**Background**

Small workshops and laboratories want to hand screwing, loading and testing jobs to a robot that works beside people without a fence. We are a specialist maker of robots and sell through dealers, who install the arm, write the first job and repair it on site. We need a six-axis collaborative robot arm for bench work. We machine, assemble and test in house, and buy castings, forgings, sheet metal, extrusions, mouldings, gears, circuit boards and finishing from regional suppliers.

**Goals**

- Carry 5 kg, with its centre 50 mm in front of the tool flange, anywhere within reach.
- Reach at least 800 mm from the shoulder's axis to the axis of the tool flange.
- Turn each joint at 180°/s or more.
- Turn at least 300° each way at the base and at the tool, so that jobs need no unwinding moves.
- Hold arm and load when the power fails.
- Let a dealer replace a failed joint on site with hand tools, from a small stock of spares.

**Constraints**

- 2,000 arms a year, at a build cost of about 5,000 dollars each.
- At most 27 kg, so that two people can lift it onto a bench.
- Upright mounting on our existing bench plates: four M8 threads on a 148 mm circle, and two 6 mm dowels on the same circle, 10 mm off centre toward the supply plug.
- Tool flange to ISO 9409-1-50-4-M6.
- Grippers plug into an eight-pin M8 socket: 24 V at 0.6 A, four digital lines, two analogue inputs.
- Our cabinet supplies 48 V DC, 200 W on average, with 40 A peaks.
- IP54, indoors, two shifts a day.
- Contact with people to ISO 10218-1 and ISO/TS 15066. No supply cable along the outside.

# The design

## What 5 kg at full stretch asks of each joint

I set the links first: upper arm 408 mm, forearm 376 mm, and 102.5 mm from the fourth joint to the tool's axis. That reaches 886.5 mm. With the tool slanting outward, the load's centre lies up to 961 mm from the shoulder, J2.

Link masses are estimates: upper arm with two joints 10.9 kg, forearm with J4 2.9 kg, J5 1.5 kg, J6 and tool end 1.8 kg.

- J2: (10.9 × 0.204 + 2.9 × 0.63 + 1.5 × 0.78 + 1.8 × 0.88 + 5 × 0.96) × 9.81 = about 114 N m.
- J3: (2.9 × 0.22 + 1.5 × 0.38 + 1.8 × 0.47 + 5 × 0.55) × 9.81 = about 47 N m.
- J4: the load's lever is 177 mm, which with J6 and the tool end gives about 10.5 N m.
- J5: 5 × 9.81 × 0.144 = about 7 N m from the load alone.
- J1 and J6 carry no weight about their axes while the base is level and the load is centred. They must still accelerate it.

## Two sizes of joint, used three times each

| Choice | Taken | Rejected, and why |
|---|---|---|
| Joint sizes | Three large, three small | Six large: 3.4 kg more at each of J4 to J6 adds 82 N m at J2, so 196 N m, and brings the arm to 34 kg. Three sizes: J3 could be smaller, but that needs a third set of casting and moulding tools |
| Wires through a joint | Loose in a hollow shaft | Slip rings: up to 10 A and a data pair through wearing contacts in six joints, for endless turning that nobody asked for |
| Holding without power | Spring-lifted pin and star wheel | Friction brake: its coil must hold back a strong spring whenever the arm runs, out of a 200 W budget |
| Sensing contact | Motor current | Torque sensors in six joints: finer, but hard to fit into 5,000 dollars |

Each joint is a T-shaped module: output at one end, cap at the other, and a side flange that takes the next piece. A dealer stocks one large and one small.

## Drives, axis by axis

Each module has a frameless motor and a strain wave reducer of 101 to 1 with a crossed roller bearing.

| Axis | Weight load, N m | Reducer, mean / peak, N m | Speed |
|---|---|---|---|
| J1 | none | 133 / 207 | 223°/s |
| J2 | 114 | 133 / 207 | 223°/s |
| J3 | 47 | 133 / 207 | 223°/s |
| J4 | 10.5 | 13.5 / 34 | 237°/s |
| J5 | 7 | 13.5 / 34 | 237°/s |
| J6 | none | 13.5 / 34 | 237°/s |

The large motor gives 2.1 N m. With 0.15 N m of drag and 70% efficiency, the joint gets 1.95 × 101 × 0.7 = 138 N m. The small motor needs 13.5 / (101 × 0.7) = 0.19 N m plus drag and gives 0.25. At full speed the large motor turns at 3754 rpm of its unloaded 5000, which leaves 12 V of the 48 to drive current; the small one keeps 9.7 V.

J1's bearing takes the tilting moment. Leaving out friction in the reducer, J2's brake slips at 217 N m at most, and the arm's sideways offset adds about 26 N m square to that: √(217² + 26²) = about 220 N m. Across its 90 mm raceway that is a couple of 2.4 kN. The supplier must confirm the moment rating.

## A brake that can slip

A solenoid holds a 4 mm pin down while the arm runs, at an estimated 0.75 W once pulled in. Without current, a light spring lifts the pin 2.5 mm between the four points of a wheel on the rotor.

A rigid wheel would send the rotor's whole shock into the pin, so it slips between two thrust washers. In the large joint a 620 N wave washer gives at least 2 × 0.08 × 620 × 0.01725 × 101 = 173 N m at the joint, against 114. The small joint holds 13 against 10.5. Spring force and friction both vary, so the slip torque is checked on every motor shaft as it is built.

## Couplings a spanner can reach

Ten screws join each module to its neighbour. The gap at a large joint is 6 mm high, and an M4 × 18 screw with its head is 20.8 mm long, so it cannot be put in from the side. The screws therefore stand in the socket first. Their heads pass through keyholes, the flange twists 12° onto a stop pin, and a spanner tightens them through the gap. A radial screw locks the position.

At 4 N m each screw clamps with about 5 kN. Friction then holds 10 × 5 kN × 0.15 × 50 mm = 375 N m, above the brake's highest calculated slip of 217. The upper tube's two flanges have room for plain through screws beside the tube.

## Links between the joints

The upper arm is an 88 mm tube with a 4 mm wall. Five kilograms at full stretch bend it by only about 0.1 mm at the tool. Its ends are bonded on spigots: 217 N m of twist over a 40.45 mm radius and 31 mm length is 0.7 MPa in the glue, and the same moment in bending gives up to twice that. The bond's strength after ageing, heat and repeated load must still be tested. A cross pin clocks each end.

The forearm starts in an elbow that sets it 121.5 mm aside from the upper arm, which leaves 40 mm between the two tubes.

## Pieces and processes at 2,000 arms a year

| Pieces | Material | Process, and what it asks |
|---|---|---|
| Housings, carriers | A380 | Die cast: 1.2° draft, 0.8° on the housings' inner ribs, 0.5 mm stock on machined faces |
| Elbow | A356 | Gravity die cast; its bent hollow needs a sand core |
| Base, tube flanges, forearm end, clamp rings, tool ring and flange | 6061-T6 | Turned, then milled or drilled |
| Upper and forearm tubes | 6061-T6 | Drawn tube, ends bored |
| Keyhole flanges, rotor shafts | C45 | Turned and milled; shafts hardened at the seal and ground |
| Hubs; output shafts | Stainless 303; 304 | Turned; ground tube |
| Caps, collars | PC-ABS | Moulded |
| Sliding rings, trim ring | Acetal | Moulded |
| Bands, brake cushions | NBR | Moulded |
| Brake wheels, thrust washers | Spring steel | Cut from strip |
| Brake pins; sleeves | 16MnCr5; 11SMnPb30 | Cold headed and hardened; turned |
| Brake springs | Spring steel | Coiled |
| Base cover | 5052-H32 | Laser cut |
| Gaskets | Foam | Die cut |
| Boards | FR4 | Reflowed |

Cost settles the housing. Milled from solid, a large one would start as a block of nearly 5 kg, about the weight of the whole module. Each size of casting runs at 6,000 a year, which carries its tool.

Reducers, motors, bearings, seals, encoders, solenoids, connectors and fasteners are bought.

## Wires, sealing and the tool's supply

48 V and a CAN pair run from board to board, through the hollow shafts (14 mm bore, wrist 8 mm) and the side flanges. Ties on both sides of each joint keep pull off the terminals. J1's wires pass their hub freely and end in a coil in the base; J6's end in a loop in the tool end. A board there makes the gripper's 24 V.

A foam gasket closes each cap. A slit ring under a rubber band closes the gap at each keyhole coupling, and comes off for the spanner. Sealant closes the base cover, both sockets and the tool ring. The keyhole couplings and the upper tube's two screwed joints meet their neighbours with only clamped metal faces, which could let water through to the wires, so they take sealant too: on the ring of metal inside the screws, which on a housing is a rib, with the metal round the screws left dry to keep its friction. The model's notes don't list this sealant yet.

## Building and repairing it

Each module is assembled and tested alone. The arm then grows from the base outward: draw the wires through, lay the sealant, twist the coupling shut, tighten, lock, connect. Bands, collars and caps go on last. To replace a joint, the dealer opens its cap and its neighbours' caps, undoes the wires at the boards and releases the couplings. At each coupling, and where J2 or J3 meets the upper tube, the old sealant is wiped off both faces and new sealant laid inside the screws before the joint is closed.

## Check against the brief

| Target | Verdict |
|---|---|
| 5 kg, 50 mm out | To be tested: rated torque holds it at every joint; bearing rating to be confirmed |
| Reach 800 mm | Met: 886.5 mm |
| 180°/s | Met: 223°/s at the slowest joints |
| 300° at base and tool | Drives allow 360° each way; not met at the tool while its wires twist more than such cable is sold for; J1's coil to be checked; life of the wires to be tested |
| Hold without power | To be tested: lowest calculated slip is 173 against 114 N m, and 13 against 10.5 |
| Joint replaced on site | To be tested; two kinds of spare |
| 27 kg | Met: 24 kg |
| Bench plate, tool flange | Met: 148 mm circle with dowels; ISO 9409-1-50-4-M6 |
| Gripper supply | Rated 0.8 A at 24 V, with four digital lines and two analogue inputs on the eight pins; converter temperature to be tested |
| 200 W average, 40 A peaks | Average to be tested on real jobs; peaks not met until the controller caps the joints' total, as three large ones at rated torque and full speed draw 3 × 133 × 3.89 / 0.7 / 48 = 46 A, before drag and the motors' own losses |
| IP54, two shifts | IP54 to be tested; two shifts not met while the wires of J2 to J6 twist more than such cable is sold for; life of reducers and bearings to be worked out from the jobs' loads and speeds |
| Contact with people | Not met: J3 to J5 lack the limits that keep a hand from being crushed, and the load can sag 26 mm before the brakes catch; to be tested once both are settled |
| No outside supply cable | Met |
| 5,000 dollars | Not costed: suppliers' prices and our own hours must be added up before release; two joint sizes, cast housings and no torque sensors serve it |

Weak spots, which stay open wherever a change, sum or test is named:

- The wires twist up to 175° in 148 mm at J2 and J3, about 1,180° per metre, up to 175° in 113 mm at J4 and J5, about 1,550° per metre, and up to 360° in 185 mm at J6, about 1,950° per metre. That is more than robot cable is sold for. They need more free length, coiled as at J1 and worked out from the cable maker's limit; wrist and tool end may grow only as far as J4's brake still holds the load. J1's own 360° in 385 mm, about 935° per metre, is too much as well unless its coil takes up most of it, which must be checked.
- The rotor may turn up to a quarter turn before the brake catches, 0.9° at the joint. With J2, J3 and J4 together the load can sag 26 mm from this play alone. That can pinch a hand under the tool, so the brake must catch within less of a turn, at full speed too, where a point already passes every 4 ms: the pin must also rise faster. The contact tests must cover the sag that is left.
- A stop from full speed stresses the wheel's points to an estimated 1,100 MPa. Their fatigue life must be worked out for the stops expected in service, then tested; if it falls short, the wheel needs stronger points or the pin a softer mount.
- There are no hard stops. Near J3's 175° limit the wrist would run into the upper arm, so the controller must prevent it. A hand could be crushed there, and J4 or J5 can close the same gap: J3 to J5 need safety-rated limits that stop them while a hand still fits between, at angles to be worked out together.
- The output encoders read one turn, so the drives of J1 and J6 store which turn they are on.
- Most modules have no plug between them, which slows a repair.

None of these changes is in the model that follows. Next:

1. Settle the limits of J3 to J5 and the brake; all hold up release.
2. Check J1's coil and find room for the other wires, then test the life of all; this holds up release too.

design.py (build123d, millimetres) builds the pieces and their assembly, and ends with product, the parts list, where each made piece names the folder of its shop programs. Its other words: bodies: what moves as one, the first standing still; joins: how the copies of a body hold; joints: a tree, each at 0 in the pose drawn; stops: copies that meet at the end of a range; couples: gears, screws, belts and cables; followers: pushed along until they touch; springs: their two ends; order: each copy with the way it comes from, and how far; show: about six seconds of the product at work; stands: false if it is held, hung or bolted down; mounted: what a wall, door or bench holds; yearly: how many are made in a year; spec: the ratings, loads, sizes and flows of such a product; drives: what moves each axis; tools: tool points with their payload; harnesses: wires and cables with their ends, holds and runs, cut to length. Part 1 of 3:

FILE: design.py
"""I5 six-axis collaborative arm: three large and three small joint modules, two tubes, an elbow, a base and a tool end."""

import copy
import functools
import itertools
import math

from build123d import *


# Links
SHOULDER_HEIGHT = 122
UPPER_ARM = 408
FOREARM = 376
FOREARM_OFFSET = 121.5
TOOL_FACE = 94

HEADING = 135  # the way from J1 to J2
POSE = {"J1": -90, "J2": -1, "J3": 116, "J4": 119, "J5": 83, "J6": -90}
TRAVEL = {"J1": 360, "J2": 175, "J3": 175, "J4": 175, "J5": 175, "J6": 360}
RATIO = 101  # flexspline held, circular spline turning

# Threads: pitch, tap drill and clearance hole
PITCH = {2: 0.4, 2.5: 0.45, 3: 0.5, 4: 0.7, 6: 1}
TAP_DRILL = {2: 1.6, 2.5: 2.05, 3: 2.5, 4: 3.3, 6: 5}
CLEAR = {2: 2.4, 2.5: 2.9, 3: 3.4, 4: 4.5}
COUNTERBORE, COUNTERSINK = {3: 5.8, 4: 7.4}, {2.5: 5.5}
POINT = 0.3  # height of a drill's point, in diameters
LEAD = 0.4  # lead-in chamfers
PLAY = 0.02  # comes off the radius of each pilot
CLOSE = 0.005  # and of those that centre the cam and the output encoder
EASY = 0.05  # and of the clamp rings and the couplings' spigots
GLUE = 0.05  # bond line
RETAINER = 0.015  # bond line of bearing rings and shafts; the rings take a retainer that a puller frees
GAP = 0.3  # left open where the heights of several pieces add up
STOCK = 0.5  # machining stock on die castings
DRAFT = 1.2
SLOPE = math.tan(math.radians(DRAFT))

# Common to both sizes of module
SLANT = 15  # of the rim between housing and cap
GASKET, GASKET_FITTED, CAP_GAP = 3, 2, 0.4  # closed-cell foam in a rebate of the cap
COUPLING_ANGLES = [a for a in range(30, 360, 30) if a != 180]  # from the locating screw
SPOT_FACE = 8
KEY_TURN = 12  # from a keyhole's eye to the end of its slot
LOCATING_HOLE = 3.1
PIN, STOP_HEIGHT, STOP_SLOT, STOP_PLAY = 8, 3, 3.5, 0.03  # length of the dowel pins; height of a coupling's stop pin, depth of its slot, and its play
CROSS_PIN, CROSS_PIN_AT = 4, 12  # clocks each bonded spigot, this far from the tube's end
BAND_WIDTH, BAND_LIP, BAND_TIP = 5.3, 0.5, 0.25
FACE_GROOVE = 0.3
WASHER = 0.5  # captive on each coupling screw
BOARD = 2
HUB_FLANGE, HUB_SCREWS = 2.4, 6
WHEEL, WHEEL_POINTS, THRUST_WASHER = 1.52, 4, 0.91  # brake wheel
PIN_D, PIN_LENGTH, PIN_HEAD_D, PIN_HEAD, BRAKE_STROKE = 4, 15, 9, 2.5, 2.5  # brake pin
SPRING_D, SPRING_WIRE, SPRING_COILS, SPRING_FITTED, SPRING_FREE = 3.4, 0.25, 18, 8, 14  # 0.25 N with the pin up, 0.42 N with it down
SLEEVE_D, SLEEVE_LENGTH, SLEEVE_VENT, CUSHION_D = 6, PIN_LENGTH + SPRING_FITTED + 1, 1.5, 10  # the large brake pin's guide, and the bore of its rubber bed
SLEEVE_FOOT_D, SLEEVE_FOOT = CUSHION_D - 0.2, 1.5  # stands on that bore's floor, and so sets the pin's height
CUSHION_AT, CUSHION_LENGTH, CUSHION_SQUEEZE = 10, 12, 0.2  # the rubber fills 60% of its room and ends 2 under the pin's head
SOLENOID, SOLENOID_EARS = (11, 12, 20), 9.5  # frame: radial, across, high; screws each side of it
ROD_COLLAR_D, ROD_COLLAR, ROD_PLAY = 3, 0.5, 0.3  # a collar on the plunger's rod runs in the frame's foot, and catches the plunger just past its stroke
READER, READER_EARS, ENCODER_RING, ENCODER_GAP = (9, 8), 6.5, 4, 0.3  # each reader is screwed down against a feeler gauge
MOTOR_TRACK, OUTPUT_TRACK, RING_COLLAR = 0.5, 5.5, 4  # the encoder rings' heights over the carrier, and that of the set screw's collar
HEAT_RIB, HEAT_RIB_AT, HEAT_PAD, HEAT_PAD_FITTED = (44, 4.5), -24, 1.5, 1.2  # under the large board's transistors
BUSH_DOME, BUSH_NOSE = 2.5, 3
GUIDE_BORE, GUIDE_RIM = 9.5, 1.5  # the nylon bush in J1's hub
TIE_HOLE, TIE_HOLES, TIE_EDGE = 2.8, 5, 3.2  # two holes in a board for a cable tie: size, pitch, distance from the edge
LIP, LIP_HOLE, LIP_HOLES, LIP_EDGE = 2, 5.5, 8, 4.5  # thickness of the lip in a tube's end, and its two holes
O_GROOVE = {1: (1.6, 0.75), 1.5: (2, 1.15)}  # width and depth for each cord, which is squeezed by a quarter
SEAL_WIDTH = 7
LEG_THREAD, STANDOFF_THREAD, LOCATING_THREAD, HUB_THREAD = 8, 7, 5.6, 4.4


class Module:
    """Sizes of a joint module, large or small. Its axis is z, with the cap up and the output down; its side flange faces +x."""

    def __init__(m, name):
        def size(large, small):
            return large if name == "Large" else small

        m.name = name
        m.rated, m.peak, m.speed = size((133, 207, 223), (13.5, 34, 237))

        # Outside
        m.barrel = size(59.5, 38.5)
        m.neck = m.barrel - 1  # side boss, and the barrel below the arched step
        m.out = size(71, 54)  # centre to the output coupling
        m.side = size(69.5, 48.5)  # centre to the side flange
        m.end = size(56, 44)  # centre to the housing's open end
        m.top = size(81, 60.5)
        m.rim = size(44.5, 29)  # height of the slanted rim on the axis
        m.blend = size(6, 4)
        m.arch = size(26, 18)  # height of the arched step
        m.crown, m.cap_wall = size((57, 2.6), (37.3, 2.2))  # the cap's radius at its top, and its wall
        m.facet_from, m.facet_drop = size((32, 5), (26, 3.5))
        m.plateau, m.plateau_step = size((52.5, 1.5), (33.5, 1.2))  # the raised field between the facets
        m.cap_circle, m.cap_angles = size((47, (0, 120, 240)), (31, (60, 180, 300)))
        m.cap_seat = m.top - size(4, 3.5)

        # Coupling
        m.bolt = size(4, 3)
        m.bolt_circle = size(50, 31)
        m.bolt_length, m.bolt_thread = size((18, 9.6), (12, 6.2))
        m.eye = size(8.6, 6.8)
        m.spigot = size(56, 36)
        m.recess = size(6.5, 5.5)
        m.grip = size(9, 7)  # thickness of the keyhole flange
        m.groove_r = size(44, 26.3)  # in its face
        m.face = -m.out - m.recess
        m.ribs = size((15, 17.5, 42, 44.5, 55), (9.5, 11.5, 25.5, 28, 34))  # edges of the side flange's rings
        m.rib, m.boss = size((2.5, 8), (2, 6))
        m.channel = size(16, 11)  # wire way from the centre to the window
        m.band_at = -m.out + size(1.6, 0.9)
        m.band_width = size(7.7, BAND_WIDTH)
        m.band_stretch = size(0.5, 0.25)
        m.slide_wall = size(1.2, 0.9)

        # Reducer
        m.gear_r = size(55, 35)
        m.gear_seat = size(-31.5, -26.5)
        m.brim = size(3.5, 2.5)
        m.race = size(20, 14)
        m.race_r = size(45, 27)
        m.gear_circle = size(51, 32)
        m.gear_screws, m.gear_thread = size((12, 9.3), (8, 7.3))
        m.pitch_r = size(31.75, 17.8)
        m.spline_r, m.spline, m.spline_circle = size((42.5, 10, 38.5), (25, 6, 22))
        m.spline_screws = size(16, 8)
        m.race_at = m.gear_seat - m.brim - m.race
        m.spline_at = m.race_at - 1 - m.spline
        m.cam_at = m.spline_at + 0.5
        m.cam_hub = size(-46, -35)
        m.clamp_at = -m.end - size(6.5, 4.5)
        m.clamp_screw, m.output_screw = size((35, 25), (25, 16))

        # Shafts, bearings (bore, outside, width) and seal
        m.front, m.front_name = size(((25, 37, 7), 6805), ((15, 24, 5), 6802))
        m.rear, m.rear_name = size(((25, 37, 7), 6805), ((17, 26, 5), 6803))
        m.tail, m.tail_name = size(((17, 23, 4), 6703), ((10, 15, 4), 6700))  # in the rotor's end, under the output encoder
        m.cam_bore = size(25, 15)
        m.seal = size((30, 47), (17, 30))
        m.rotor_bore = size(19, 11)
        m.wire_bore = size(14, 8)
        m.bush_hole, m.bush_bore = size((12, 6), (6, 4.2))
        m.tube_r = m.tail[0] / 2 - CLOSE
        m.hub_r = size(19, 14)
        m.hub_circle = m.hub_r - 3.5
        m.hub_top = m.cam_at + m.front[2]

        # O-rings of the grease room (bore, cord): at the flexspline's brim, the circular spline and the hub. The reducer comes sealed between its own rings
        m.brim_ring = size((92, 1.5), (54, 1.5))
        m.spline_ring = size((66, 1.5), (36.5, 1))
        m.hub_ring = size((23, 1), (13, 1))
        m.hub_ring_at = m.spline_at - 3

        # Motor
        m.stator_r, m.air_r, m.magnet_bore = size((42.5, 31.5, 51), (25, 17.5, 26))
        m.stator_at, m.stack, m.end_turns = size((-14, 23, 5.5), (-11, 14, 4))
        m.motor_wire, m.amps = size(("AWG14 PTFE", 19), ("AWG24 PTFE", 2.6))
        m.motor_rpm = 5000  # unloaded on 48 V; the joint's full speed takes 3754 (large) or 3990
        m.motor_torque = size(2.1, 0.25)  # the large one gives 138 N m, after 0.15 of drag and a reducer of 70%
        m.stator_top = m.stator_at + m.stack
        m.sleeve = m.stator_r + size(3.5, 2.5)
        m.wall_r = m.barrel - size(3, 2.6)  # inside, at the top of the rim
        m.floor = m.gear_seat + 4

        # Brake
        m.deck = size(17, 7)  # the carrier and the brake pin's head stand here
        m.pin = size((49, 150), (28.5, 135))  # radius, angle
        m.cushioned, m.pin_boss = size((True, CUSHION_D + 5), (False, PIN_HEAD_D))
        m.wheel_at = m.deck + 3
        m.wheel_r = m.pin[0] - 1.5
        m.wheel_root, m.wheel_tip = size(((24, 5, 12), 1.5), ((15, 2.6, 8), 1.2))  # a point's start, half width and fillet; half its tip
        m.clutch_force, m.clutch_travel = size((620, 2.3), (70, 1.3))  # the travel is from the wave washer's free height to its fitted one
        m.wheel_bore, m.wheel_hub, m.wheel_flats = size((30, 21, 28), (20, 14.5, 18.4))
        m.clutch_d, m.wave = size((39, 3.3), (26, 1.2))  # outside of the washers; fitted height of the wave washer
        m.waves, m.wave_turns, m.wave_strip = size((3, 6, 0.45), (3, 2, 0.3))
        m.wave_at = m.wheel_at - THRUST_WASHER - m.wave
        m.clip_groove, m.clip = size((28.6, 1.5), (19, 1.2))  # DIN 471
        m.clip_at = m.wheel_at + WHEEL + THRUST_WASHER

        # Carrier, encoders and board
        m.shelf = size(35, 25)
        m.carrier_r = size(54.6, 34.3)
        m.pilot = m.carrier_r - 0.7
        m.rear_at = size(27, 17.5)
        m.leg_r, m.leg_angles = size((51.2, (90, 210, 330)), (30.5, (90, 225, 315)))
        m.bus_gate, m.motor_gate, m.gate = size((22, 270, 16), (0, 270, 12))  # wire notches: two angles, width
        m.post_r, m.post_angles, m.post = size((33, (90, 215, 335), 20), (20.5, (100, 243, 338), 15))
        m.standoff = size(40, 30)
        m.encoder_r = size(19, 13)
        m.reader_angles = size((55, 183), (32, 203))  # motor, output
        m.reader_r = m.encoder_r + ENCODER_GAP + READER[0] / 2
        m.board_r = size(53, 34)
        m.notch_r, m.notch_angles = m.board_r - size(7, 5), size((m.bus_gate, m.motor_gate), (m.bus_gate,))
        m.board_at = m.shelf + m.post
        m.tail_at = m.shelf + MOTOR_TRACK + ENCODER_RING - m.tail[2]
        m.tube_top = m.shelf + OUTPUT_TRACK + ENCODER_RING + RING_COLLAR

        # The board's sockets: radius, angle and the way each faces
        m.sockets = {
            "J1": size((25, 22, 22), (13.5, 13, 0)),  # 48 V, toward the side flange
            "J2": size((39, 165, 345), (26.5, 127, 307)),  # 48 V, toward the hollow shaft
            "J3": size((40, 40, 22), (26, 30, 0)),  # CAN, toward the side flange
            "J4": size((22, 350, 0), (22, 312, 312)),  # CAN, for the wires in the hollow shaft, but facing outward
            "J5": (*size((35.5, 270), (21.3, 277)), m.motor_gate),  # motor: a terminal on top (large), or a socket underneath that opens outward, over the housing's rim
            "J6": size((49, 103, 103), (30, 100, 100)),  # motor encoder; from here on they hang under the board's edge, where the housing's rim is low
            "J7": size((49, 198, 198), (30, 218, 218)),  # output encoder
            "J8": size((49, 180, 180), (30, 198, 198)),  # brake
        }
        m.bundle_r, m.tie_aside = size((3, 0), (2.4, 3))  # the bus's radius, and its tie's place in the board's notch, in line with the terminal
        m.leads = size((65, 36, 50, 32), (46, 42, 44, 20))  # free lengths: motor, brake and the two encoders
        m.shaft_branches = size((39, 38), (26, 32))  # and of 48 V and CAN, from the board to their bundles
        m.edge_branches = size((9.5, 42), (7.3, 32))


LARGE, SMALL = Module("Large"), Module("Small")

# Base
BASE_R, BASE_FLANGE, BASE_NECK = 85, 22, 60
BASE_HEIGHT = SHOULDER_HEIGHT - LARGE.out
BASE_CIRCLE, BASE_HOLE, BASE_SPOT, BASE_SEAT = 74, 8.5, 17, 20
DOWEL, DOWEL_OFFSET = 6, 10
BASE_THREAD, LEDGE_THREAD = 7, 6  # the second is in the ledge under the coupling's seat
BLOCK_WIDTH, BLOCK_HEIGHT, BLOCK_BLEND = 40, 42, 10
BASE_ROOM, COVER_R, COVER, COVER_RECESS, COVER_CIRCLE = 44, 55, 1.9, 4.5, 50
SOCKET_Z, SOCKET_BORE, SOCKET_PLATE, SOCKET_HOLES, SOCKET_BACK = 22, 24, 33, 26, 14
EARTH_AT, EARTH_DEPTH, BASE_THROAT = (37, 45), 35, 30  # earth screw's radius, angle and ledge
TIE_MOUNT, TIE_MOUNT_FLOOR, BASE_TIE_ANGLE = (9.5, 14.5, 5.5), 1.5, -140
POWER_PLUG, CAN_PLUG = (30, -62, 29.5), (36, -62, 20.5)  # the plug pairs behind the socket: radius, angle, height

# Upper arm
UPPER_R, UPPER_WALL = 44, 4
TUBE_PLATE, TUBE_SPIGOT = 3, 32
TUBE_LIP = (27.5, -15, 8)  # in each tube flange, for the wires' tie: radius, angle of the tie, height
COLLAR_HEIGHT, COLLAR_WALL, COLLAR_SEAM = 30, 2.2, 0.6
COLLAR_SCREW = (8.5, 47.5, 18)  # seats of head and nut: from the seam, from the axis, high
COLLAR_TURN = {"J2": 90, "J3": 0}
UPPER_TUBE = UPPER_ARM - 2 * (LARGE.side + TUBE_PLATE)

# Forearm
FORE_R, FORE_WALL = 37.5, 3
ELBOW_DROP = FOREARM_OFFSET - LARGE.out
ELBOW_LENGTH, ELBOW_BACK, ELBOW_CROWN, ELBOW_FLANK = 81, 55, (-18, 98), 50  # the last three swell its back, crown and flanks
ELBOW_WALL, ELBOW_FLANGE, ELBOW_THROAT, ELBOW_BORE = 5, 20, 44, 30
ELBOW_PAD, ELBOW_THREAD, ELBOW_STOCK = (18, 0, -75), 6, 2.5  # the milled seat of the wires' tie mount, its thread, and the machining stock
ELBOW_PLUG, ELBOW_PLUG_TILT = (-21, 0, -53), -45  # the plug pair, which points at the open throat
TRIM = 3
FORE_SPIGOT, FORE_NECK, FORE_GROOVE = 25, 26, 4
FORE_END = 0.9 + BAND_WIDTH + GAP  # from the wrist's side flange to the tube
FORE_LIP = (12, 0, FORE_END)  # in the forearm's end, as in the tube flanges
FORE_TUBE = FOREARM - SMALL.side - FORE_END - ELBOW_LENGTH - TRIM

# Tool end: flange to ISO 9409-1-50-4-M6
TOOL_R, TOOL_RING, TOOL_THROAT = 37.5, 11, 23.5
TOOL_BODY = TOOL_FACE - SMALL.out - TOOL_RING
ISO_SPIGOT, ISO_SPIGOT_HEIGHT, ISO_RECESS, ISO_RECESS_DEPTH, ISO_CIRCLE, ISO_DEPTH = 63, 7, 31.5, 8, 25, 6
TOOL_ROOM, TOOL_LEDGE, TOOL_FLOOR, TOOL_SCREW_CIRCLE = 27.5, 15, 18, 32
TOOL_THREAD = 5.5
TOOL_BOARD_R, TOOL_BOARD_CIRCLE, TOOL_BOARD_ANGLES = 27, 23, (90, 180, 270)
TOOL_RELIEF_R, TOOL_RELIEF, TOOL_RELIEF_DEPTH, TOOL_PAD = 23.3, 8, 2, 18  # the ledge is milled down to within this angle of each screw
TOOL_TIE = (16, 35)  # radius and angle of the board's bridge for the wires' tie
TOOL_SOCKETS = {"J1": (14, 205, 180), "J2": (14, 155, 180), "J3": (7, 0, 0)}  # 48 V, CAN, M8 socket
PORT_DEPTH, PORT_D, PORT_BACK, PORT_REACH = 7, 8, 7, 47  # M8 x 0.5 socket

# Nets and colours of the leads, from pin 1 on
POWER = {"+48V": "red", "GND": "black"}
FUSED = {"FUSED>+48V": "red", "GND": "black"}
CAN = {"CANH": "white", "CANL": "blue"}
MOTOR = {"U": "yellow", "V": "green", "W": "blue"}
MOTOR_ENCODER = {"+3V3": "red", "GND": "black", "ENC_A": "white", "ENC_B": "green", "ENC_Z": "yellow"}
OUTPUT_ENCODER = {"+3V3": "red", "GND": "black", "CS": "white", "SCK": "green", "MISO": "yellow", "MOSI": "blue"}
BRAKE = {"BRAKE_FEED": "red", "BRAKE": "black"}
TOOL_LINES = {"GND": "white", "+24V": "brown", "DIO2": "green", "DIO3": "yellow", "DIO0": "grey", "AI1": "pink", "DIO1": "blue", "AI0": "red"}

UP = (Align.CENTER, Align.CENTER, Align.MIN)
DOWN = (Align.CENTER, Align.CENTER, Align.MAX)
OUTWARD = (Align.MIN, Align.CENTER)


# Features that many pieces share


def at(radius, angle, z=0):
    """A place on a circle, with its x pointing outward."""
    return Rot(0, 0, angle) * Pos(radius, 0, z)


def around(radius, count, z=0, first=0):
    return [at(radius, first + 360 * k / count, z) for k in range(count)]


def flipped(places):
    return [place * Rot(180, 0, 0) for place in places]


def radial(radius, angle, z):
    """A place on a cylinder, with its z pointing outward."""
    return at(radius, angle, z) * Rot(0, 90, 0)


def socket_place(socket, z=0):
    """The middle of a board's socket, with its x the way it faces."""
    radius, angle, facing = socket
    return at(radius, angle, z) * Rot(0, 0, facing - angle)


def turned(outline, mode=Mode.ADD, rounds=0):
    """Revolves an outline of (radius, z) about z."""
    with BuildSketch(Plane.XZ) as half:
        Polygon(*outline, align=None)
        if rounds:
            fillet([v for v in half.vertices() if v.X > 0], rounds)
    return revolve(half.sketch, Axis.Z, mode=mode)


def ring(inner, outer, low, high, mode=Mode.ADD):
    return turned([(inner, low), (outer, low), (outer, high), (inner, high)], mode)


def bored(places, outline, mode=Mode.SUBTRACT):
    """Cuts a hole of that outline at each place, down its z."""
    with BuildPart() as tool:
        turned([(0, outline[0][1]), *outline, *([(0, outline[-1][1])] if outline[-1][0] else [])])
    with Locations(*places):
        add(tool.part, mode=mode)


def drilled(places, d, depth):
    bored(places, [(d / 2, 0), (d / 2, -depth)])


def tapped(places, d, depth, mode=Mode.SUBTRACT):
    """Blind threads, drilled two pitches deeper."""
    core, floor = TAP_DRILL[d], depth + 2 * PITCH[d]
    bored(places, [(d / 2, 0), (d / 2, -depth), (core / 2, -depth), (core / 2, -floor), (0, -floor - POINT * core)], mode)


def reamed(places, d, depth, mode=Mode.SUBTRACT):
    """Blind holes for pins, drilled a little deeper."""
    bored(places, [(d / 2, 0), (d / 2, -depth), (d / 2 - 0.1, -depth), (d / 2 - 0.1, -depth - 0.6)], mode)


def counterbored(places, d, depth):
    wide, narrow = COUNTERBORE[d] / 2, CLEAR[d] / 2
    bored(places, [(wide, 0), (wide, -d - 0.2), (narrow, -d - 0.2), (narrow, -depth)])


def countersunk(places, d, depth):
    wide, narrow = COUNTERSINK[d] / 2, CLEAR[d] / 2
    bored(places, [(wide, 0), (narrow, narrow - wide), (narrow, -depth)])


def tapered(sketch, height, places, mode=Mode.ADD, angle=DRAFT):
    """Raises a sketch with draft along the z of each place."""
    with BuildPart() as solid:
        extrude(sketch, height, dir=(0, 0, 1))
        draft(solid.faces().sort_by(Axis.Z)[1:-1], Plane.XY, angle)
    add([place * copy.deepcopy(solid.part) for place in places], mode=mode)


def bars(angles, start, end, width, z, height, mode=Mode.ADD, taper=DRAFT):
    """Radial ribs with round ends that taper from their root at z; width holds at the tip."""
    with BuildSketch() as root:
        SlotCenterToCenter(end - start, width + 2 * math.tan(math.radians(taper)) * abs(height))
    places = [at((start + end) / 2, a, z) for a in angles]
    tapered(root.sketch, abs(height), places if height > 0 else flipped(places), mode, taper)


def ring_groove(o_ring):
    """The groove of an O-ring in a face: middle radius, width and depth."""
    return sum(o_ring) / 2, *O_GROOVE[o_ring[1]]


def grooved(o_ring, z, way, mode=Mode.SUBTRACT):
    middle, width, depth = ring_groove(o_ring)
    ring(middle - width / 2, middle + width / 2, z, z + way * depth, mode)


def in_groove(o_ring, z, way):
    return Pos(0, 0, z + way * (ring_groove(o_ring)[2] - o_ring[1] / 2))


def tie_holes(place, pitch=TIE_HOLES):
    return [place * p for p in around(pitch / 2, 2, first=90)]


def lip_holes(lip):
    radius, angle, z = lip
    return flipped(tie_holes(at(radius + LIP_EDGE, angle, z), LIP_HOLES))


def lip_outline(lip, bore):
    radius, _, z = lip
    return [(bore, z), (radius + LEAD, z), (radius, z + LEAD), (radius, z + LIP - LEAD), (radius + LEAD, z + LIP), (bore, z + LIP)]


def coupling_bolts(m, z):
    return [at(m.bolt_circle, a, z) for a in COUPLING_ANGLES]


def locating_screw(m):
    """Under the head of a coupling's radial screw; the rim of the socket is z = 0."""
    return radial(m.neck - 0.2, 0, -m.recess / 2)


def locating_hole(m, face):
    return radial(m.spigot, 0, face + m.recess / 2)


def stop_pin(m, z):
    return at(m.bolt_circle, 180, z)


def coupling_socket(m, place, mode=Mode.SUBTRACT, through=0):
    """The half of a coupling that takes the spigot: recess, ten threads and the holes of stop pin and locating screw."""
    bored([place], [(m.neck + 0.5, 3), (m.neck + 0.5, 0), (m.spigot + LEAD, 0), (m.spigot, -LEAD), (m.spigot, -m.recess)], mode)
    threads, pin = [place * p for p in coupling_bolts(m, -m.recess)], [place * stop_pin(m, -m.recess)]
    if through:
        drilled(threads + pin, m.bolt, through)
    else:
        tapped(threads, m.bolt, m.bolt_thread, mode)
        reamed(pin, m.bolt, PIN - STOP_HEIGHT, mode)
    bored([place * locating_screw(m)], [(SPOT_FACE / 2, 3), (SPOT_FACE / 2, 0), (LOCATING_HOLE / 2, 0), (LOCATING_HOLE / 2, m.spigot - m.neck - 0.5)], mode)


def keyholes(m, face):
    """The half of a coupling that the screw heads pass through. It is twisted until its blind slot ends on the stop pin, and the locating screw keeps it there."""
    with BuildSketch(Plane.XY.offset(face)) as holes:
        for a in COUPLING_ANGLES:
            SlotArc(Edge.make_circle(m.bolt_circle, start_angle=a, end_angle=a + KEY_TURN), CLEAR[m.bolt])
        with Locations(*[at(m.bolt_circle, a + KEY_TURN) for a in COUPLING_ANGLES]):
            Circle(m.eye / 2)
    extrude(holes.sketch, m.grip, dir=(0, 0, 1), mode=Mode.SUBTRACT)
    with BuildSketch(Plane.XY.offset(face)) as slot:
        SlotArc(Edge.make_circle(m.bolt_circle, start_angle=180, end_angle=180 + KEY_TURN), m.bolt + STOP_PLAY)
        with Locations(at(m.bolt_circle, 180 + KEY_TURN)):
            Circle(COUNTERBORE[m.bolt] / 2)
    extrude(slot.sketch, STOP_SLOT, dir=(0, 0, 1), mode=Mode.SUBTRACT)
    tapped([locating_hole(m, face)], 3, LOCATING_THREAD)


# Joint module: housing and cap


def side_flange(m):
    """The side flange's rim: z points out of it, x toward the cap."""
    return Plane((m.side, 0, 0), x_dir=(0, 0, 1), z_dir=(1, 0, 0)).location


def rim_plane(m, rise=0):
    return Plane(Pos(0, 0, m.rim + rise) * Rot(0, -SLANT, 0))


def rim_section(m, radius, rise):
    """Where the rim's plane, raised, cuts a cylinder."""
    with BuildSketch(rim_plane(m, rise)) as section:
        Ellipse(radius / math.cos(math.radians(SLANT)), radius)
    return section.sketch.face()


def wall_radius(m, z):
    return m.wall_r - SLOPE * (m.neck - z)


def sector(inner, outer, angle, rib):
    """The pocket between two rings and two ribs that stand that angle apart, about x."""
    def corner(radius, way):
        return tuple(at(radius, way * (angle / 2 - math.degrees(math.asin(rib / 2 / radius)))).position)

    with BuildSketch() as pocket:
        with BuildLine():
            for radius in (inner, outer):
                ThreePointArc(corner(radius, -1), (radius, 0), corner(radius, 1))
            for way in (-1, 1):
                Line(corner(inner, way), corner(outer, way))
        make_face()
        fillet(pocket.vertices(), 1.6)
    return pocket.sketch


@functools.cache
def housing_room(m):
    """The inside of the barrel as cast: it leaves a partition, the stator's sleeve and the ribs that take screws."""
    low, seat, seal_r, seal_top = -m.end - STOCK, m.gear_seat - STOCK, m.seal[1] / 2, m.gear_seat + SEAL_WIDTH
    with BuildSketch() as blade:
        SlotOverall(CUSHION_D, 2.6, rotation=90)
    with BuildPart() as room:
        turned([(0, m.floor), (wall_radius(m, m.floor), m.floor), (wall_radius(m, m.top), m.top), (0, m.top)], rounds=1.5)
        turned([(0, m.floor), (m.sleeve + SLOPE * (m.stator_top - m.floor), m.floor), (m.sleeve, m.stator_top), (0, m.stator_top)], Mode.SUBTRACT)
        low_ribs = [a for a in range(0, 360, 360 // m.gear_screws) if a not in (*m.leg_angles, m.pin[1])]
        for angles, width, top in ((low_ribs, m.boss, m.floor + 3 * m.bolt - 2), (m.leg_angles, 6.2, m.deck + 2.5), ([m.pin[1]], m.pin_boss, m.deck + STOCK)):
            bars(angles, m.stator_r - 1, m.barrel, width, m.floor - 1, top + 1 - m.floor, Mode.SUBTRACT, 0.8)
        ledge = m.stator_at + STOCK
        turned([(0, low), (m.gear_r - 0.25, low), (m.gear_r - 0.8, seat), (seal_r - 0.3, seat), (seal_r - 0.7, seal_top - STOCK), (seal_r - 2.5, seal_top - STOCK),
                (seal_r - 2.7, seal_top + 2), (seal_r + 3, seal_top + 2), (seal_r + 4, m.floor), (m.stator_r - 2, m.floor), (m.stator_r - 1.4, ledge), (m.stator_r - 0.7, ledge),
                (m.stator_r - 0.2, m.stator_top), (m.stator_r + 0.4, m.stator_top + 0.7), (m.stator_r + 0.7, m.deck + 3), (0, m.deck + 3)])
        if m.cushioned:  # the wide boss is cored from both ends
            bored([at(*m.pin, m.deck)], [(CUSHION_D / 2 - 0.4, 1), (CUSHION_D / 2 - 1.8, m.gear_seat + 13 - m.deck)], Mode.ADD)
            bored([at(m.gear_circle, m.pin[1], seat)], [(1.4, -1), (1.1, 7)], Mode.ADD)
            tapered(blade.sketch, 7, [at(m.stator_r + 1, m.pin[1], seat)])
    return room.part


def rib_face(m):
    return side_flange(m) * Pos(0, 0, STOCK - m.recess) * Rot(180, 0, 0)


def side_pockets(m):
    """The side flange as cast: its recess and the pockets between its ribs."""
    hub, hub_out, middle, middle_out, edge = m.ribs
    with BuildSketch() as centre:
        Circle(hub)
    pockets = ((centre.sketch, [0]), (sector(hub_out, middle, 30, m.rib), range(45, 330, 30)), (sector(middle_out, edge, 30, m.boss), range(15, 360, 30)))
    with BuildPart() as room:
        bored([side_flange(m)], [(m.spigot - 0.3, STOCK), (m.spigot - 0.7, STOCK - m.recess)], Mode.ADD)
        for outline, angles in pockets:
            tapered(outline, m.side - m.recess - 12, [rib_face(m) * Rot(0, 0, a) for a in angles])
    return room.part


def wire_window(m):
    """From the middle of the side flange toward the cap."""
    _, hub_out, middle, _, _ = m.ribs
    with BuildSketch() as outline:
        add(sector(hub_out, middle, 60, m.rib))
        SlotCenterPoint((hub_out / 2 + 1, 0), (0, 0), m.channel)
    with BuildPart() as window:
        tapered(outline.sketch, m.side - m.recess - m.sleeve - 1, [rib_face(m)])
    return window.part


@functools.cache
def housing_casting(m):
    """A barrel with a blended side boss and a flared, slanted rim."""
    with BuildPart() as relief:  # the arched step on both flanks
        with Locations(*[Pos(0, 0, m.arch - m.end - 2 * m.barrel) * Rot(way, 0, 0) for way in (90, -90)]):
            Cone(1.75 * m.barrel, 2.25 * m.barrel, 2 * m.barrel, align=UP)
        Cylinder(m.neck, 10 * m.barrel, mode=Mode.SUBTRACT)
        ring(0, m.barrel + 1, -3 * m.top, -m.end - STOCK)
    with BuildPart() as casting:
        with Locations(Rot(0, 90, 0)):
            Cylinder(m.neck, m.side + STOCK, align=UP)
        add(side_pockets(m), mode=Mode.SUBTRACT)
        Cylinder(m.barrel, 3 * m.top, rotation=(0, 0, 180))
        fillet([e for e in casting.edges().filter_by(GeomType.BSPLINE) if abs(math.hypot((e @ 0.3).Y, (e @ 0.3).Z) - m.neck) < 0.01], m.blend)
        add(relief.part, mode=Mode.SUBTRACT)
        loft([rim_section(m, m.barrel + swell, rise) for swell, rise in ((-0.4, -4.5), (0.8, -1.5), (0.8, 1))], ruled=True)
        split(bisect_by=rim_plane(m), keep=Keep.BOTTOM)
        add(housing_room(m), mode=Mode.SUBTRACT)
        add(wire_window(m), mode=Mode.SUBTRACT)
    return casting.part


def pin_bore():
    """Reamed for the brake pin, and drilled on for its spring."""
    guide, pocket = PIN_D / 2, PIN_D / 2 - 0.1
    return [(guide, 0), (guide, -PIN_LENGTH - 1), (pocket, -PIN_LENGTH - 1), (pocket, -PIN_LENGTH - SPRING_FITTED)]


def make_housing(m):
    seal_r, cushion_bore = m.seal[1] / 2, [(CUSHION_D / 2, 1), (CUSHION_D / 2, -SLEEVE_LENGTH)]
    with BuildPart() as machining:
        bored([Pos()], [(m.barrel + 1, -m.end - 1), (m.barrel + 1, -m.end), (m.gear_r + LEAD, -m.end), (m.gear_r, LEAD - m.end), (m.gear_r, m.gear_seat),
                        (seal_r + LEAD, m.gear_seat), (seal_r, m.gear_seat + LEAD), (seal_r, m.gear_seat + SEAL_WIDTH)], Mode.ADD)
        tapped(flipped(around(m.gear_circle, m.gear_screws, m.gear_seat)), m.bolt, m.gear_thread, Mode.ADD)
        grooved(m.brim_ring, m.gear_seat, 1, Mode.ADD)
        bored([Pos()], [(m.pilot, m.deck + 4), (m.pilot, m.deck), (m.stator_r + GLUE, m.deck), (m.stator_r + GLUE, m.stator_at)], Mode.ADD)
        tapped(carrier_legs(m, m.deck), 3, LEG_THREAD, Mode.ADD)
        bored([at(*m.pin, m.deck)], cushion_bore if m.cushioned else pin_bore(), Mode.ADD)
        coupling_socket(m, side_flange(m), Mode.ADD)
    with BuildPart() as housing:
        add(housing_casting(m))
        add(machining.part, mode=Mode.SUBTRACT)
    return housing.part


def cap_screws(m, z):
    return [at(m.cap_circle, a, z) for a in m.cap_angles]


def cut_facets(m, top):
    fall = math.degrees(math.atan2(m.facet_drop, m.neck - m.facet_from))
    for facet in around(m.facet_from, 2, top, 90):
        split(bisect_by=Plane(facet * Rot(0, fall, 0)), keep=Keep.BOTTOM)


def cap_dome(m, wall):
    """The cap's drafted drum with a raised field on its top and a facet on each flank; with a wall, the room inside it."""
    radius, top, field = m.crown - wall, m.top - wall, m.plateau - wall / 2
    shoulder = top - m.plateau_step
    with BuildPart() as dome:
        with Locations(Rot(0, 0, 180)):
            Cone(m.barrel + 0.3 - wall, radius, shoulder, align=UP)
        cut_facets(m, top)
        fillet([e for e in dome.edges().filter_by(GeomType.LINE) if e.center().Z > shoulder - 0.1], 10 - wall)
        side = dome.faces().filter_by(GeomType.CONE)[0]
        fillet([e for e in side.edges() if e.center().Z > top - 10], 1.3 * m.cap_wall - wall)
        with BuildPart():
            turned([(0, top - 6), (field, top - 6), (field, shoulder), (field - m.plateau_step, top), (0, top)])
            cut_facets(m, top)
    return dome.part


def cap_notches(m, width, z):
    """Cuts three slots that run out from the screws and widen upward from z."""
    bars(m.cap_angles, m.cap_circle, m.barrel + 3, width, m.top + 1, z - m.top - 1, Mode.SUBTRACT, 3)


@functools.cache
def cap_room(m):
    with BuildPart() as room:
        add(cap_dome(m, m.cap_wall))
        cap_notches(m, 10, m.shelf + m.standoff)
        loft([rim_section(m, m.barrel + swell, rise) for swell, rise in ((0.2, 0), (0.1, GASKET_FITTED / math.cos(math.radians(SLANT))))], ruled=True)
    return room.part


def cap_body(m):
    bead = 2.4 * m.cap_wall
    with BuildPart() as cap:
        add(cap_dome(m, 0))
        loft([rim_section(m, m.barrel + swell, rise) for swell, rise in ((1.2, 0), (1, bead - 1), (-2.2, bead + 2.5))], ruled=True)
        split(bisect_by=rim_plane(m).offset(CAP_GAP))
        cap_notches(m, 6.4, m.cap_seat)
        drilled(cap_screws(m, m.cap_seat), CLEAR[3], m.cap_seat - m.shelf - m.standoff)
    return cap.part


def make_cap(m):
    with BuildPart() as cap:
        add(cap_body(m))
        add(cap_room(m), mode=Mode.SUBTRACT)
    return cap.part


def gasket_radii(m):
    return m.wall_r - 0.8, m.barrel - 0.2


def make_gasket(m):
    inner, outer = gasket_radii(m)
    stretch = 1 / math.cos(math.radians(SLANT))
    with BuildPart() as gasket:
        with BuildSketch():
            Ellipse(outer * stretch, outer)
            Ellipse(inner * stretch, inner, mode=Mode.SUBTRACT)
        extrude(amount=GASKET)
    return gasket.part


# Joint module: output end


def clamp_outline(m):
    """Outside, then bore, each from the exposed face to the bearing."""
    rebate, pilot, bore = m.band_at + m.band_width + GAP, m.gear_r - EASY, m.race_r + 0.8
    return ([(m.spigot - 0.1, m.clamp_at), (m.spigot - 0.1, rebate), (m.neck, rebate), (m.neck, -m.end - GAP), (pilot, -m.end - GAP),
             (pilot, m.race_at - 0.3), (pilot - 0.3, m.race_at)], [(bore, m.clamp_at), (bore, m.race_at)])


def make_clamp_ring(m):
    outside, bore = clamp_outline(m)
    with BuildPart() as clamp:
        turned(outside + bore[::-1])
        counterbored(flipped(around(m.gear_circle, m.gear_screws, m.clamp_at)), m.bolt, 10)
    return clamp.part


def spigot_outline(m, face):
    """A keyhole flange's rim, from its face: spigot, collar and the seat of the sliding ring."""
    spigot, rim, band = m.spigot - EASY, face + m.recess + 0.1, face + m.band_at - m.face
    return [(spigot - LEAD, face), (spigot, face + LEAD), (spigot, rim), (m.neck, rim), (m.neck, band), (m.spigot - PLAY, band), (m.spigot - PLAY, face + m.grip)]


def flange_outline(m):
    """The pilot of the circular spline and the hub's seat are bored in one chucking."""
    hub, pilot, bore, spline = m.spline_r + 1.5, m.spline_at + 2, m.front[0] / 2, m.spline_r + CLOSE
    return (spigot_outline(m, m.face) + [(hub, m.face + m.grip), (hub, pilot)],
            [(m.hub_r + 0.1, m.face), (m.hub_r + 0.1, m.face + HUB_FLANGE), (bore + LEAD, m.face + HUB_FLANGE), (bore, m.face + HUB_FLANGE + LEAD), (bore, m.spline_at),
             (spline, m.spline_at), (spline, pilot - LEAD), (spline + LEAD, pilot)])


def hub_screws(m, z):
    return flipped(around(m.hub_circle, HUB_SCREWS, z, 45))


def make_keyhole_flange(m):
    outside, bore = flange_outline(m)
    with BuildPart() as flange:
        turned(outside + bore[::-1])
        keyholes(m, m.face)
        grooved(m.spline_ring, m.spline_at, -1)
        turned([(m.groove_r - FACE_GROOVE, m.face), (m.groove_r + FACE_GROOVE, m.face), (m.groove_r, m.face + FACE_GROOVE)], Mode.SUBTRACT)
        counterbored(flipped(around(m.spline_circle, m.spline_screws, m.face)), m.bolt, m.spline_at - m.face)
        tapped(hub_screws(m, m.face + HUB_FLANGE), 2.5, HUB_THREAD)
    return flange.part


def hub_outline(m):
    """One diameter passes through the flange and the front bearing, with no shoulder: the rear bearing alone sets the rotor's height.
    The lip in its bore stops the output shaft and takes the wire bush."""
    boss, bore, lip = m.front[0] / 2 - CLOSE, m.tube_r + RETAINER, m.face + BOARD
    return ([(m.hub_r, m.face), (m.hub_r, m.face + HUB_FLANGE), (boss, m.face + HUB_FLANGE), (boss, m.hub_top - LEAD), (boss - LEAD, m.hub_top)],
            [(m.bush_hole / 2, m.face), (m.bush_hole / 2, lip), (bore, lip), (bore, m.hub_top - LEAD), (bore + LEAD, m.hub_top)])


def hub_groove(m):
    """For the O-ring: inner and outer radius, lower and upper flank."""
    width, depth = O_GROOVE[m.hub_ring[1]]
    return m.front[0] / 2 - depth, m.front[0] / 2, m.hub_ring_at - width / 2, m.hub_ring_at + width / 2


def make_shaft_hub(m):
    outside, bore = hub_outline(m)
    with BuildPart() as hub:
        turned(outside + bore[::-1])
        ring(*hub_groove(m), Mode.SUBTRACT)
        countersunk(hub_screws(m, m.face), 2.5, HUB_FLANGE)
    return hub.part


def make_output_shaft(m):
    """Carries the wires, and the output's angle, back through the motor."""
    with BuildPart() as tube:
        ring(m.wire_bore / 2, m.tube_r, m.face + BOARD, m.tube_top)
    return tube.part


def make_sliding_ring(m):
    """Sits on the keyhole flange and laps over the clamp ring with a greased gap."""
    with BuildPart() as slide:
        ring(m.spigot, m.spigot + m.slide_wall, 0, m.band_width)
        with Locations(at(m.spigot, 180)):
            Box(6, 1.2, 3 * m.band_width, mode=Mode.SUBTRACT)
    return slide.part


def make_band(m):
    """Stretched over the sliding ring. Its greased lip wipes the clamp ring's shoulder and shuts the gap"""
    inner, outer, edge = m.spigot + m.slide_wall - m.band_stretch, m.neck + 0.3, m.band_width
    tip = m.neck - GAP - m.band_stretch  # as moulded: stretched, the whole tip lies inside the shoulder's edge
    with BuildPart() as band:
        turned([(inner, 0), (outer, 0), (outer, edge), (tip + BAND_LIP, edge), (tip, edge + BAND_LIP), (tip - BAND_TIP, edge + BAND_LIP), (inner, edge)])
    return band.part


# Joint module: rotor, brake and carrier


def rotor_outline(m):
    """Outside of the rotor shaft from the cam's seat to the encoder's, without the circlip's groove."""
    cam, journal, seal, seat, wheel = m.cam_bore / 2 + 0.015, m.rear[0] / 2 + 0.005, m.seal[0] / 2, m.magnet_bore / 2 - 0.03, m.wheel_bore / 2 - 0.05
    front, back, shoulder, collar = m.hub_top + 1, m.tail_at + m.tail[2], m.rear[0] / 2 + 1, m.magnet_bore / 2 + 1.5
    step = [(collar, m.stator_top + 3), (m.wheel_hub, m.stator_top + 3)] if collar > m.wheel_hub else []
    return [(cam - LEAD, front), (cam, front + LEAD), (cam, m.cam_hub), (seal - LEAD, m.cam_hub), (seal, m.cam_hub + 1),
            (seal, m.stator_at - 1), (seat - LEAD, m.stator_at - 1), (seat, m.stator_at - 1 + LEAD), (seat, m.stator_top), (collar, m.stator_top), *step,
            (m.wheel_hub, m.wave_at), (wheel, m.wave_at), (wheel, m.rear_at - 0.5), (shoulder, m.rear_at - 0.5), (shoulder, m.rear_at), (journal, m.rear_at),
            (journal, back - 0.3), (journal - 0.3, back)]


def tail_seat(m):
    """From the rotor shaft's end inward; its shoulder touches the tail bearing's outer ring only."""
    seat, back = m.tail[1] / 2 - 0.005, m.tail_at + m.tail[2]
    return [(seat + 0.3, back), (seat, back - 0.3), (seat, m.tail_at), (seat - 0.8, m.tail_at), (seat - 0.8, m.tail_at - 0.5), (m.rotor_bore / 2, m.tail_at - 0.5)]


def cam_flat(m):
    return m.cam_bore / 2 - 0.6


def washer_flats(m):
    """The two flats that key the thrust washers: from the axis, and their lower end."""
    return m.wheel_flats / 2 - 0.05, m.wheel_at - THRUST_WASHER - 0.7


def make_rotor_shaft(m):
    outside, (flat, flat_end) = rotor_outline(m), washer_flats(m)
    with BuildPart() as shaft:
        turned(outside + tail_seat(m) + [(m.rotor_bore / 2, outside[0][1])])
        ring(m.clip_groove / 2, m.wheel_bore, m.clip_at - 0.1, m.clip_at + m.clip, Mode.SUBTRACT)
        with Locations((cam_flat(m), 0, m.cam_hub - 2)):
            Box(2, m.cam_bore, 20, align=(Align.MIN, Align.CENTER, Align.MAX), mode=Mode.SUBTRACT)
        with Locations(*around(flat, 2, flat_end, 90)):
            Box(2, m.wheel_bore, 20, align=(Align.MIN, Align.CENTER, Align.MIN), mode=Mode.SUBTRACT)
    return shaft.part


def make_thrust_washer(m):
    """One lies on each side of the brake wheel and turns with the shaft, so that only flat, hard faces slip."""
    with BuildSketch() as hole:
        Circle(m.wheel_bore / 2 + 0.1)
        Rectangle(m.clutch_d, m.wheel_flats, mode=Mode.INTERSECT)
    with BuildPart() as washer:
        Cylinder(m.clutch_d / 2, THRUST_WASHER, align=UP)
        extrude(hole.sketch, THRUST_WASHER, mode=Mode.SUBTRACT)
    return washer.part


def wheel_corners(m):
    """Outline of the brake wheel, as x, y and corner radius. Its points taper, so that they spring along their whole length:
    a stop from full speed puts about 1000 N (large) or 650 N on one, and 1100 MPa."""
    corners, (root, half, blend) = [], m.wheel_root
    for point in around(0, WHEEL_POINTS, first=m.pin[1] + 180 / WHEEL_POINTS):
        for x, y, radius in ((root, -half, blend), (m.wheel_r, -m.wheel_tip, 0.8), (m.wheel_r, m.wheel_tip, 0.8), (root, half, blend)):
            corner = (point * Pos(x, y)).position
            corners.append((corner.X, corner.Y, radius))
    return corners


def make_brake_wheel(m):
    corners = wheel_corners(m)
    with BuildPart() as wheel:
        with BuildSketch() as star:
            Polygon(*[c[:2] for c in corners], align=None)
            fillet(star.vertices().sort_by_distance((0, 0))[: len(corners) // 2], corners[0][2])
            fillet(star.vertices().sort_by_distance((0, 0))[-len(corners) // 2 :], corners[1][2])
            Circle(m.wheel_bore / 2 + 0.1, mode=Mode.SUBTRACT)
        extrude(amount=WHEEL)
    return wheel.part


def pin_outline():
    shank, head = PIN_D / 2 - 0.025, PIN_HEAD_D / 2
    return [(shank - 0.2, -PIN_LENGTH), (shank, 0.2 - PIN_LENGTH), (shank, 0), (head, 0), (head, PIN_HEAD - 0.2), (head - 0.2, PIN_HEAD)]


def make_brake_pin():
    with BuildPart() as pin:
        turned([(0, -PIN_LENGTH), *pin_outline(), (0, PIN_HEAD)])
    return pin.part


def sleeve_outline():
    """From the mouth to the foot."""
    return [(SLEEVE_D / 2, SLEEVE_LENGTH), (SLEEVE_D / 2, SLEEVE_FOOT), (SLEEVE_FOOT_D / 2, SLEEVE_FOOT), (SLEEVE_FOOT_D / 2, 0)]


def make_brake_sleeve():
    with BuildPart() as sleeve:
        turned([*sleeve_outline(), (SLEEVE_VENT / 2, 0), (SLEEVE_VENT / 2, SLEEVE_LENGTH)])
        bored([Pos(0, 0, SLEEVE_LENGTH)], pin_bore())
    return sleeve.part


def make_brake_cushion():
    """85 Shore A, bonded to the sleeve, which rocks on its foot: at 700 N/mm, the pin's head gives about 1.4 under the large wheel's blow."""
    with BuildPart() as cushion:
        ring(SLEEVE_D / 2, CUSHION_D / 2 + CUSHION_SQUEEZE, CUSHION_AT, CUSHION_AT + CUSHION_LENGTH)
        chamfer(cushion.edges().filter_by(GeomType.CIRCLE).group_by(SortBy.RADIUS)[-1].sort_by(Axis.Z)[0], 0.8)
    return cushion.part


def make_brake_spring():
    with BuildPart() as spring:
        ring(SPRING_D / 2 - SPRING_WIRE, SPRING_D / 2, 0, SPRING_FITTED)
    return spring.part


def solenoid_screws(m, z):
    return [at(*m.pin, z) * Pos(-2, y) for y in (SOLENOID_EARS, -SOLENOID_EARS)]


def reader_screws(m, z):
    return [at(m.reader_r, a, z) * Pos(1.5, y) for a in m.reader_angles for y in (READER_EARS, -READER_EARS)]


def carrier_legs(m, z):
    return [at(m.leg_r, a, z) for a in m.leg_angles]


def board_posts(m, z):
    return [at(m.post_r, a, z) for a in m.post_angles]


def wire_notches(m):
    """For the bus and for the motor's leads. The walls that stay below them keep the wires off the brake wheel."""
    with BuildSketch() as outline:
        RectangleRounded(20, m.gate + 4, 1.2, align=OUTWARD)
    with BuildPart() as notches:
        for angle, inward, depth in ((m.bus_gate, 7.5, m.shelf - m.wheel_at - 3), (m.motor_gate, 9.5, 7)):
            tapered(outline.sketch, depth, flipped([at(m.carrier_r - inward, angle, m.shelf)]))
    return notches.part


def heat_rib(m):
    """Leads the heat of the large board's transistors into the housing."""
    with BuildSketch() as root:
        SlotOverall(HEAT_RIB[0] + 2, HEAT_RIB[1] + 0.5)
    with BuildPart() as rib:
        tapered(root.sketch, m.post - HEAT_PAD_FITTED, [Pos(0, HEAT_RIB_AT, m.shelf)])
    return rib.part

@functools.cache
def carrier_casting(m):
    """The motor's end shield: a cup over the brake wheel, with bosses hanging from its shelf and notches for wires and solenoid."""
    low, under, bearing, bearing_top = m.deck - STOCK, m.shelf - 3, m.rear[1] / 2, m.rear_at + m.rear[2]
    foot, guard = m.carrier_r - SLOPE * (m.shelf - low), m.wheel_r + 0.7
    with BuildSketch() as fence:  # between the wheel and the motor's leads
        Rectangle(10, 2 * m.carrier_r, align=OUTWARD)
    with BuildPart() as room:
        turned([(bearing + 2.5, low - 3), (foot - 2.2, low - 3), (foot - 2.7, under), (bearing + 3, under)], rounds=1)
        ring(0, bearing + 4, low - 1, m.rear_at - STOCK)
        bars(m.leg_angles, m.leg_r, m.barrel, 5.6, m.shelf, low - 4 - m.shelf, Mode.SUBTRACT)
        bars(m.cap_angles, m.cap_circle, m.barrel, 6, m.shelf, -10.5, Mode.SUBTRACT)
        bars(m.post_angles, m.post_r - 0.2, m.post_r + 0.2, 6, m.shelf, -7, Mode.SUBTRACT)
        bars(m.post_angles, bearing, m.post_r, 2, m.shelf, -6, Mode.SUBTRACT)
        tapered(fence.sketch, m.shelf - low + 1, flipped([at(guard, m.motor_gate, m.shelf)]), Mode.SUBTRACT)
    with BuildPart() as casting:
        turned([(0, low), (foot, low), (m.carrier_r, m.shelf), (0, m.shelf)])
        add(room.part, mode=Mode.SUBTRACT)
        bored([Pos()], [(bearing - 0.3, m.rear_at - STOCK), (bearing - 0.5, bearing_top - STOCK), (bearing - 1.4, bearing_top - STOCK), (bearing - 1.6, m.shelf)])
        notches = ((m.motor_gate, guard + 1.9, m.gate + 2), (m.pin[1], m.pin[0] - SOLENOID[0] / 2 - 0.9, SOLENOID[1] + 2))
        with BuildSketch(Plane.XY.offset(low)) as gates:
            for angle, start, width in notches:
                with Locations(at(start, angle)):
                    RectangleRounded(20, width, 1.2, align=OUTWARD)
        extrude(gates.sketch, m.shelf - low, taper=DRAFT, mode=Mode.SUBTRACT)
        add(wire_notches(m), mode=Mode.SUBTRACT)
        if m is LARGE:
            add(heat_rib(m))
    return casting.part


def make_carrier(m):
    bearing, pilot = m.rear[1] / 2 + RETAINER, m.pilot - PLAY
    with BuildPart() as carrier:
        add(carrier_casting(m))
        turned([(0, m.deck - 1), (m.barrel, m.deck - 1), (m.barrel, m.deck + 3), (pilot, m.deck + 3), (pilot, m.deck + LEAD), (pilot - LEAD, m.deck), (0, m.deck)], Mode.SUBTRACT)
        bored([Pos()], [(bearing + LEAD, m.rear_at - STOCK), (bearing, m.rear_at - STOCK + LEAD), (bearing, m.rear_at + m.rear[2])])
        drilled(carrier_legs(m, m.shelf), CLEAR[3], m.shelf - m.deck)
        tapped(cap_screws(m, m.shelf), 3, STANDOFF_THREAD)
        drilled(board_posts(m, m.shelf), 3, 8)
        drilled(solenoid_screws(m, m.shelf) + reader_screws(m, m.shelf), 2, 3.5)
    return carrier.part


def board_tie(m, z=0):
    return at(m.notch_r - TIE_EDGE, m.bus_gate, z) * Pos(0, m.tie_aside)


def board_outline(m):
    """Round, with a hole for the wire bush, notches for the standoffs and the wires, and two holes for the tie of the bus."""
    with BuildSketch() as outline:
        Circle(m.board_r)
        with Locations(*cap_screws(m, 0)):
            SlotCenterPoint((5, 0), (0, 0), 8, mode=Mode.SUBTRACT)
        with Locations(*[at(m.notch_r, angle) for angle in m.notch_angles]):
            RectangleRounded(10, m.gate + 2, 2, align=OUTWARD, mode=Mode.SUBTRACT)
        with Locations(*tie_holes(board_tie(m))):
            Circle(TIE_HOLE / 2, mode=Mode.SUBTRACT)
        Circle(m.bush_hole / 2, mode=Mode.SUBTRACT)
    return outline.sketch


def make_drive_board(m):
    with BuildPart() as board:
        extrude(board_outline(m), BOARD)
        drilled(board_posts(m, BOARD), 3.2, BOARD)
    return board.part


# Base


def base_holes(z):
    return around(BASE_CIRCLE, 4, z, 45)


def base_dowels(z):
    angle = math.degrees(math.acos(DOWEL_OFFSET / BASE_CIRCLE))
    return [at(BASE_CIRCLE, a, z) for a in (angle, -angle)]


SOCKET_FACE = math.floor(math.sqrt(BASE_R**2 - (BLOCK_WIDTH / 2) ** 2))
BASE_SOCKET = radial(SOCKET_FACE, 0, SOCKET_Z)
BASE_COUPLING = Pos(0, 0, BASE_HEIGHT)
EARTH, BASE_TIE = flipped([at(*EARTH_AT, EARTH_DEPTH), at(EARTH_AT[0] - 1, BASE_TIE_ANGLE, EARTH_DEPTH) * Rot(0, 0, 90)])


def socket_screws(z):
    return around(SOCKET_HOLES / math.sqrt(2), 4, z, 45)


def cover_screws(z):
    return flipped(around(COVER_CIRCLE, 4, z, 45))


def base_bore():
    """From the floor up to the coupling's recess."""
    return [(COVER_R + 0.3, 0), (COVER_R + 0.3, COVER_RECESS), (BASE_ROOM, COVER_RECESS), (BASE_ROOM, EARTH_DEPTH), (BASE_THROAT, EARTH_DEPTH),
            (BASE_THROAT, BASE_HEIGHT - LARGE.recess)]


def block_outline():
    """The base's neck with the socket's block."""
    with BuildSketch() as outline:
        Circle(BASE_NECK)
        Rectangle(BASE_R + 1, BLOCK_WIDTH, align=OUTWARD)
        fillet([v for v in outline.vertices() if 0 < v.X < BASE_NECK], BLOCK_BLEND)
    return outline.sketch


def make_base():
    with BuildPart() as base:
        extrude(block_outline(), BLOCK_HEIGHT)
        Cylinder(BASE_R, BASE_HEIGHT, align=UP, mode=Mode.INTERSECT)
        Cylinder(BASE_R, BASE_FLANGE, align=UP)
        turned([(0, BLOCK_HEIGHT), (BASE_NECK, BLOCK_HEIGHT), (BASE_NECK, BASE_HEIGHT - 1), (BASE_NECK - 1, BASE_HEIGHT), (0, BASE_HEIGHT)])
        split(bisect_by=Plane(BASE_SOCKET), keep=Keep.BOTTOM)
        bored([Pos()], base_bore())
        coupling_socket(LARGE, BASE_COUPLING)
        bored(base_holes(0), [(BASE_HOLE / 2, 0), (BASE_HOLE / 2, BASE_SEAT), (BASE_SPOT / 2, BASE_SEAT), (BASE_SPOT / 2, BASE_FLANGE)])
        drilled(base_dowels(BASE_FLANGE), DOWEL, BASE_FLANGE)
        drilled([BASE_SOCKET], SOCKET_BORE, SOCKET_FACE - BASE_ROOM + 3)
        tapped([BASE_SOCKET * p for p in socket_screws(0)], 3, BASE_THREAD)
        tapped(cover_screws(COVER_RECESS), 3, BASE_THREAD)
        tapped([BASE_TIE], 3, LEDGE_THREAD)
        tapped([EARTH], 4, LEDGE_THREAD)
    return base.part


def make_base_cover():
    with BuildPart() as cover:
        Cylinder(COVER_R, COVER, align=UP)
        drilled(cover_screws(0), CLEAR[3], COVER)
    return cover.part


# Upper arm; z = 0 is the rim of a side flange

COLLAR_HEAD, COLLAR_NUT = (Pos(COLLAR_SCREW[0], side * COLLAR_SCREW[1], COLLAR_SCREW[2]) * Rot(0, 90, 0) for side in (1, -1))


def upper_pin(z):
    return radial(UPPER_R, 0, z)


def tube_flange_outline():
    m, seat, end = LARGE, UPPER_R - UPPER_WALL + 0.5 - GLUE, TUBE_PLATE + TUBE_SPIGOT
    spigot, bore = m.spigot - EASY, UPPER_R - UPPER_WALL - 4.5
    return ([(spigot - LEAD, -m.recess), (spigot, LEAD - m.recess), (spigot, TUBE_PLATE - 1), (spigot - 1, TUBE_PLATE), (seat, TUBE_PLATE), (seat, end - 1), (seat - 1, end)],
            [(bore + 1, -m.recess), (bore, 1 - m.recess), *lip_outline(TUBE_LIP, bore), (bore, end - 1), (bore + 1, end)])


def make_tube_flange():
    outside, bore = tube_flange_outline()
    with BuildPart() as flange:
        turned(outside + bore[::-1])
        drilled(coupling_bolts(LARGE, TUBE_PLATE), CLEAR[4], 10)
        drilled([stop_pin(LARGE, TUBE_PLATE)], LARGE.bolt + STOP_PLAY, 10)
        drilled([upper_pin(TUBE_PLATE + CROSS_PIN_AT)], CROSS_PIN, PIN + 2)
        drilled(lip_holes(TUBE_LIP), LIP_HOLE, LIP)
        tapped([locating_hole(LARGE, -LARGE.recess)], 3, LOCATING_THREAD)
    return flange.part


def tube_bore(radius, wall, seat, length):
    """A tube's bore, opened out at both ends for the bonded spigots."""
    end = [(radius - wall + 0.5 + LEAD, 0), (radius - wall + 0.5, LEAD), (radius - wall + 0.5, seat + 1), (radius - wall, seat + 2)]
    return end + [(r, length - z) for r, z in end[::-1]]


def make_upper_tube():
    with BuildPart() as tube:
        turned(tube_bore(UPPER_R, UPPER_WALL, TUBE_SPIGOT, UPPER_TUBE) + [(UPPER_R, UPPER_TUBE), (UPPER_R, 0)])
        drilled([upper_pin(z) for z in (CROSS_PIN_AT, UPPER_TUBE - CROSS_PIN_AT)], CROSS_PIN, PIN)
    return tube.part


def collar_outline(wall=0):
    """A round shoulder that sweeps in to the tube; with a wall, the room inside."""
    foot, lip = LARGE.neck + 0.2, UPPER_R + 3.5
    bevel = 0.4  # draft of the end faces
    return [(foot - wall, 0 if wall else bevel), (foot - wall, 11 - wall / 3), (lip - wall, COLLAR_HEIGHT - 3.4 - wall / 3), (lip - wall, COLLAR_HEIGHT - wall - bevel)]


def collar_body(wall=0):
    outline = collar_outline(wall)
    with BuildPart() as body:
        with BuildSketch(Plane.XZ) as half:
            Polygon((0, 0), (LARGE.spigot + LEAD, 0), *outline, (UPPER_R, COLLAR_HEIGHT - wall), (0, COLLAR_HEIGHT - wall), align=None)
            fillet(half.vertices().sort_by_distance(outline[1])[0], 12 - wall)
            if not wall:
                fillet(half.vertices().sort_by_distance(outline[2])[0], 5)
                fillet(half.vertices().sort_by_distance(outline[3])[0], 1)
        revolve(axis=Axis.Z)
    return body.part


def collar_room():
    with BuildPart() as room:
        add(collar_body(COLLAR_WALL))
        bored([COLLAR_HEAD, COLLAR_NUT], [(4.8, -10), (5.6, 30)])
        Cylinder(UPPER_R - 0.02, COLLAR_HEIGHT, align=UP)
    return room.part
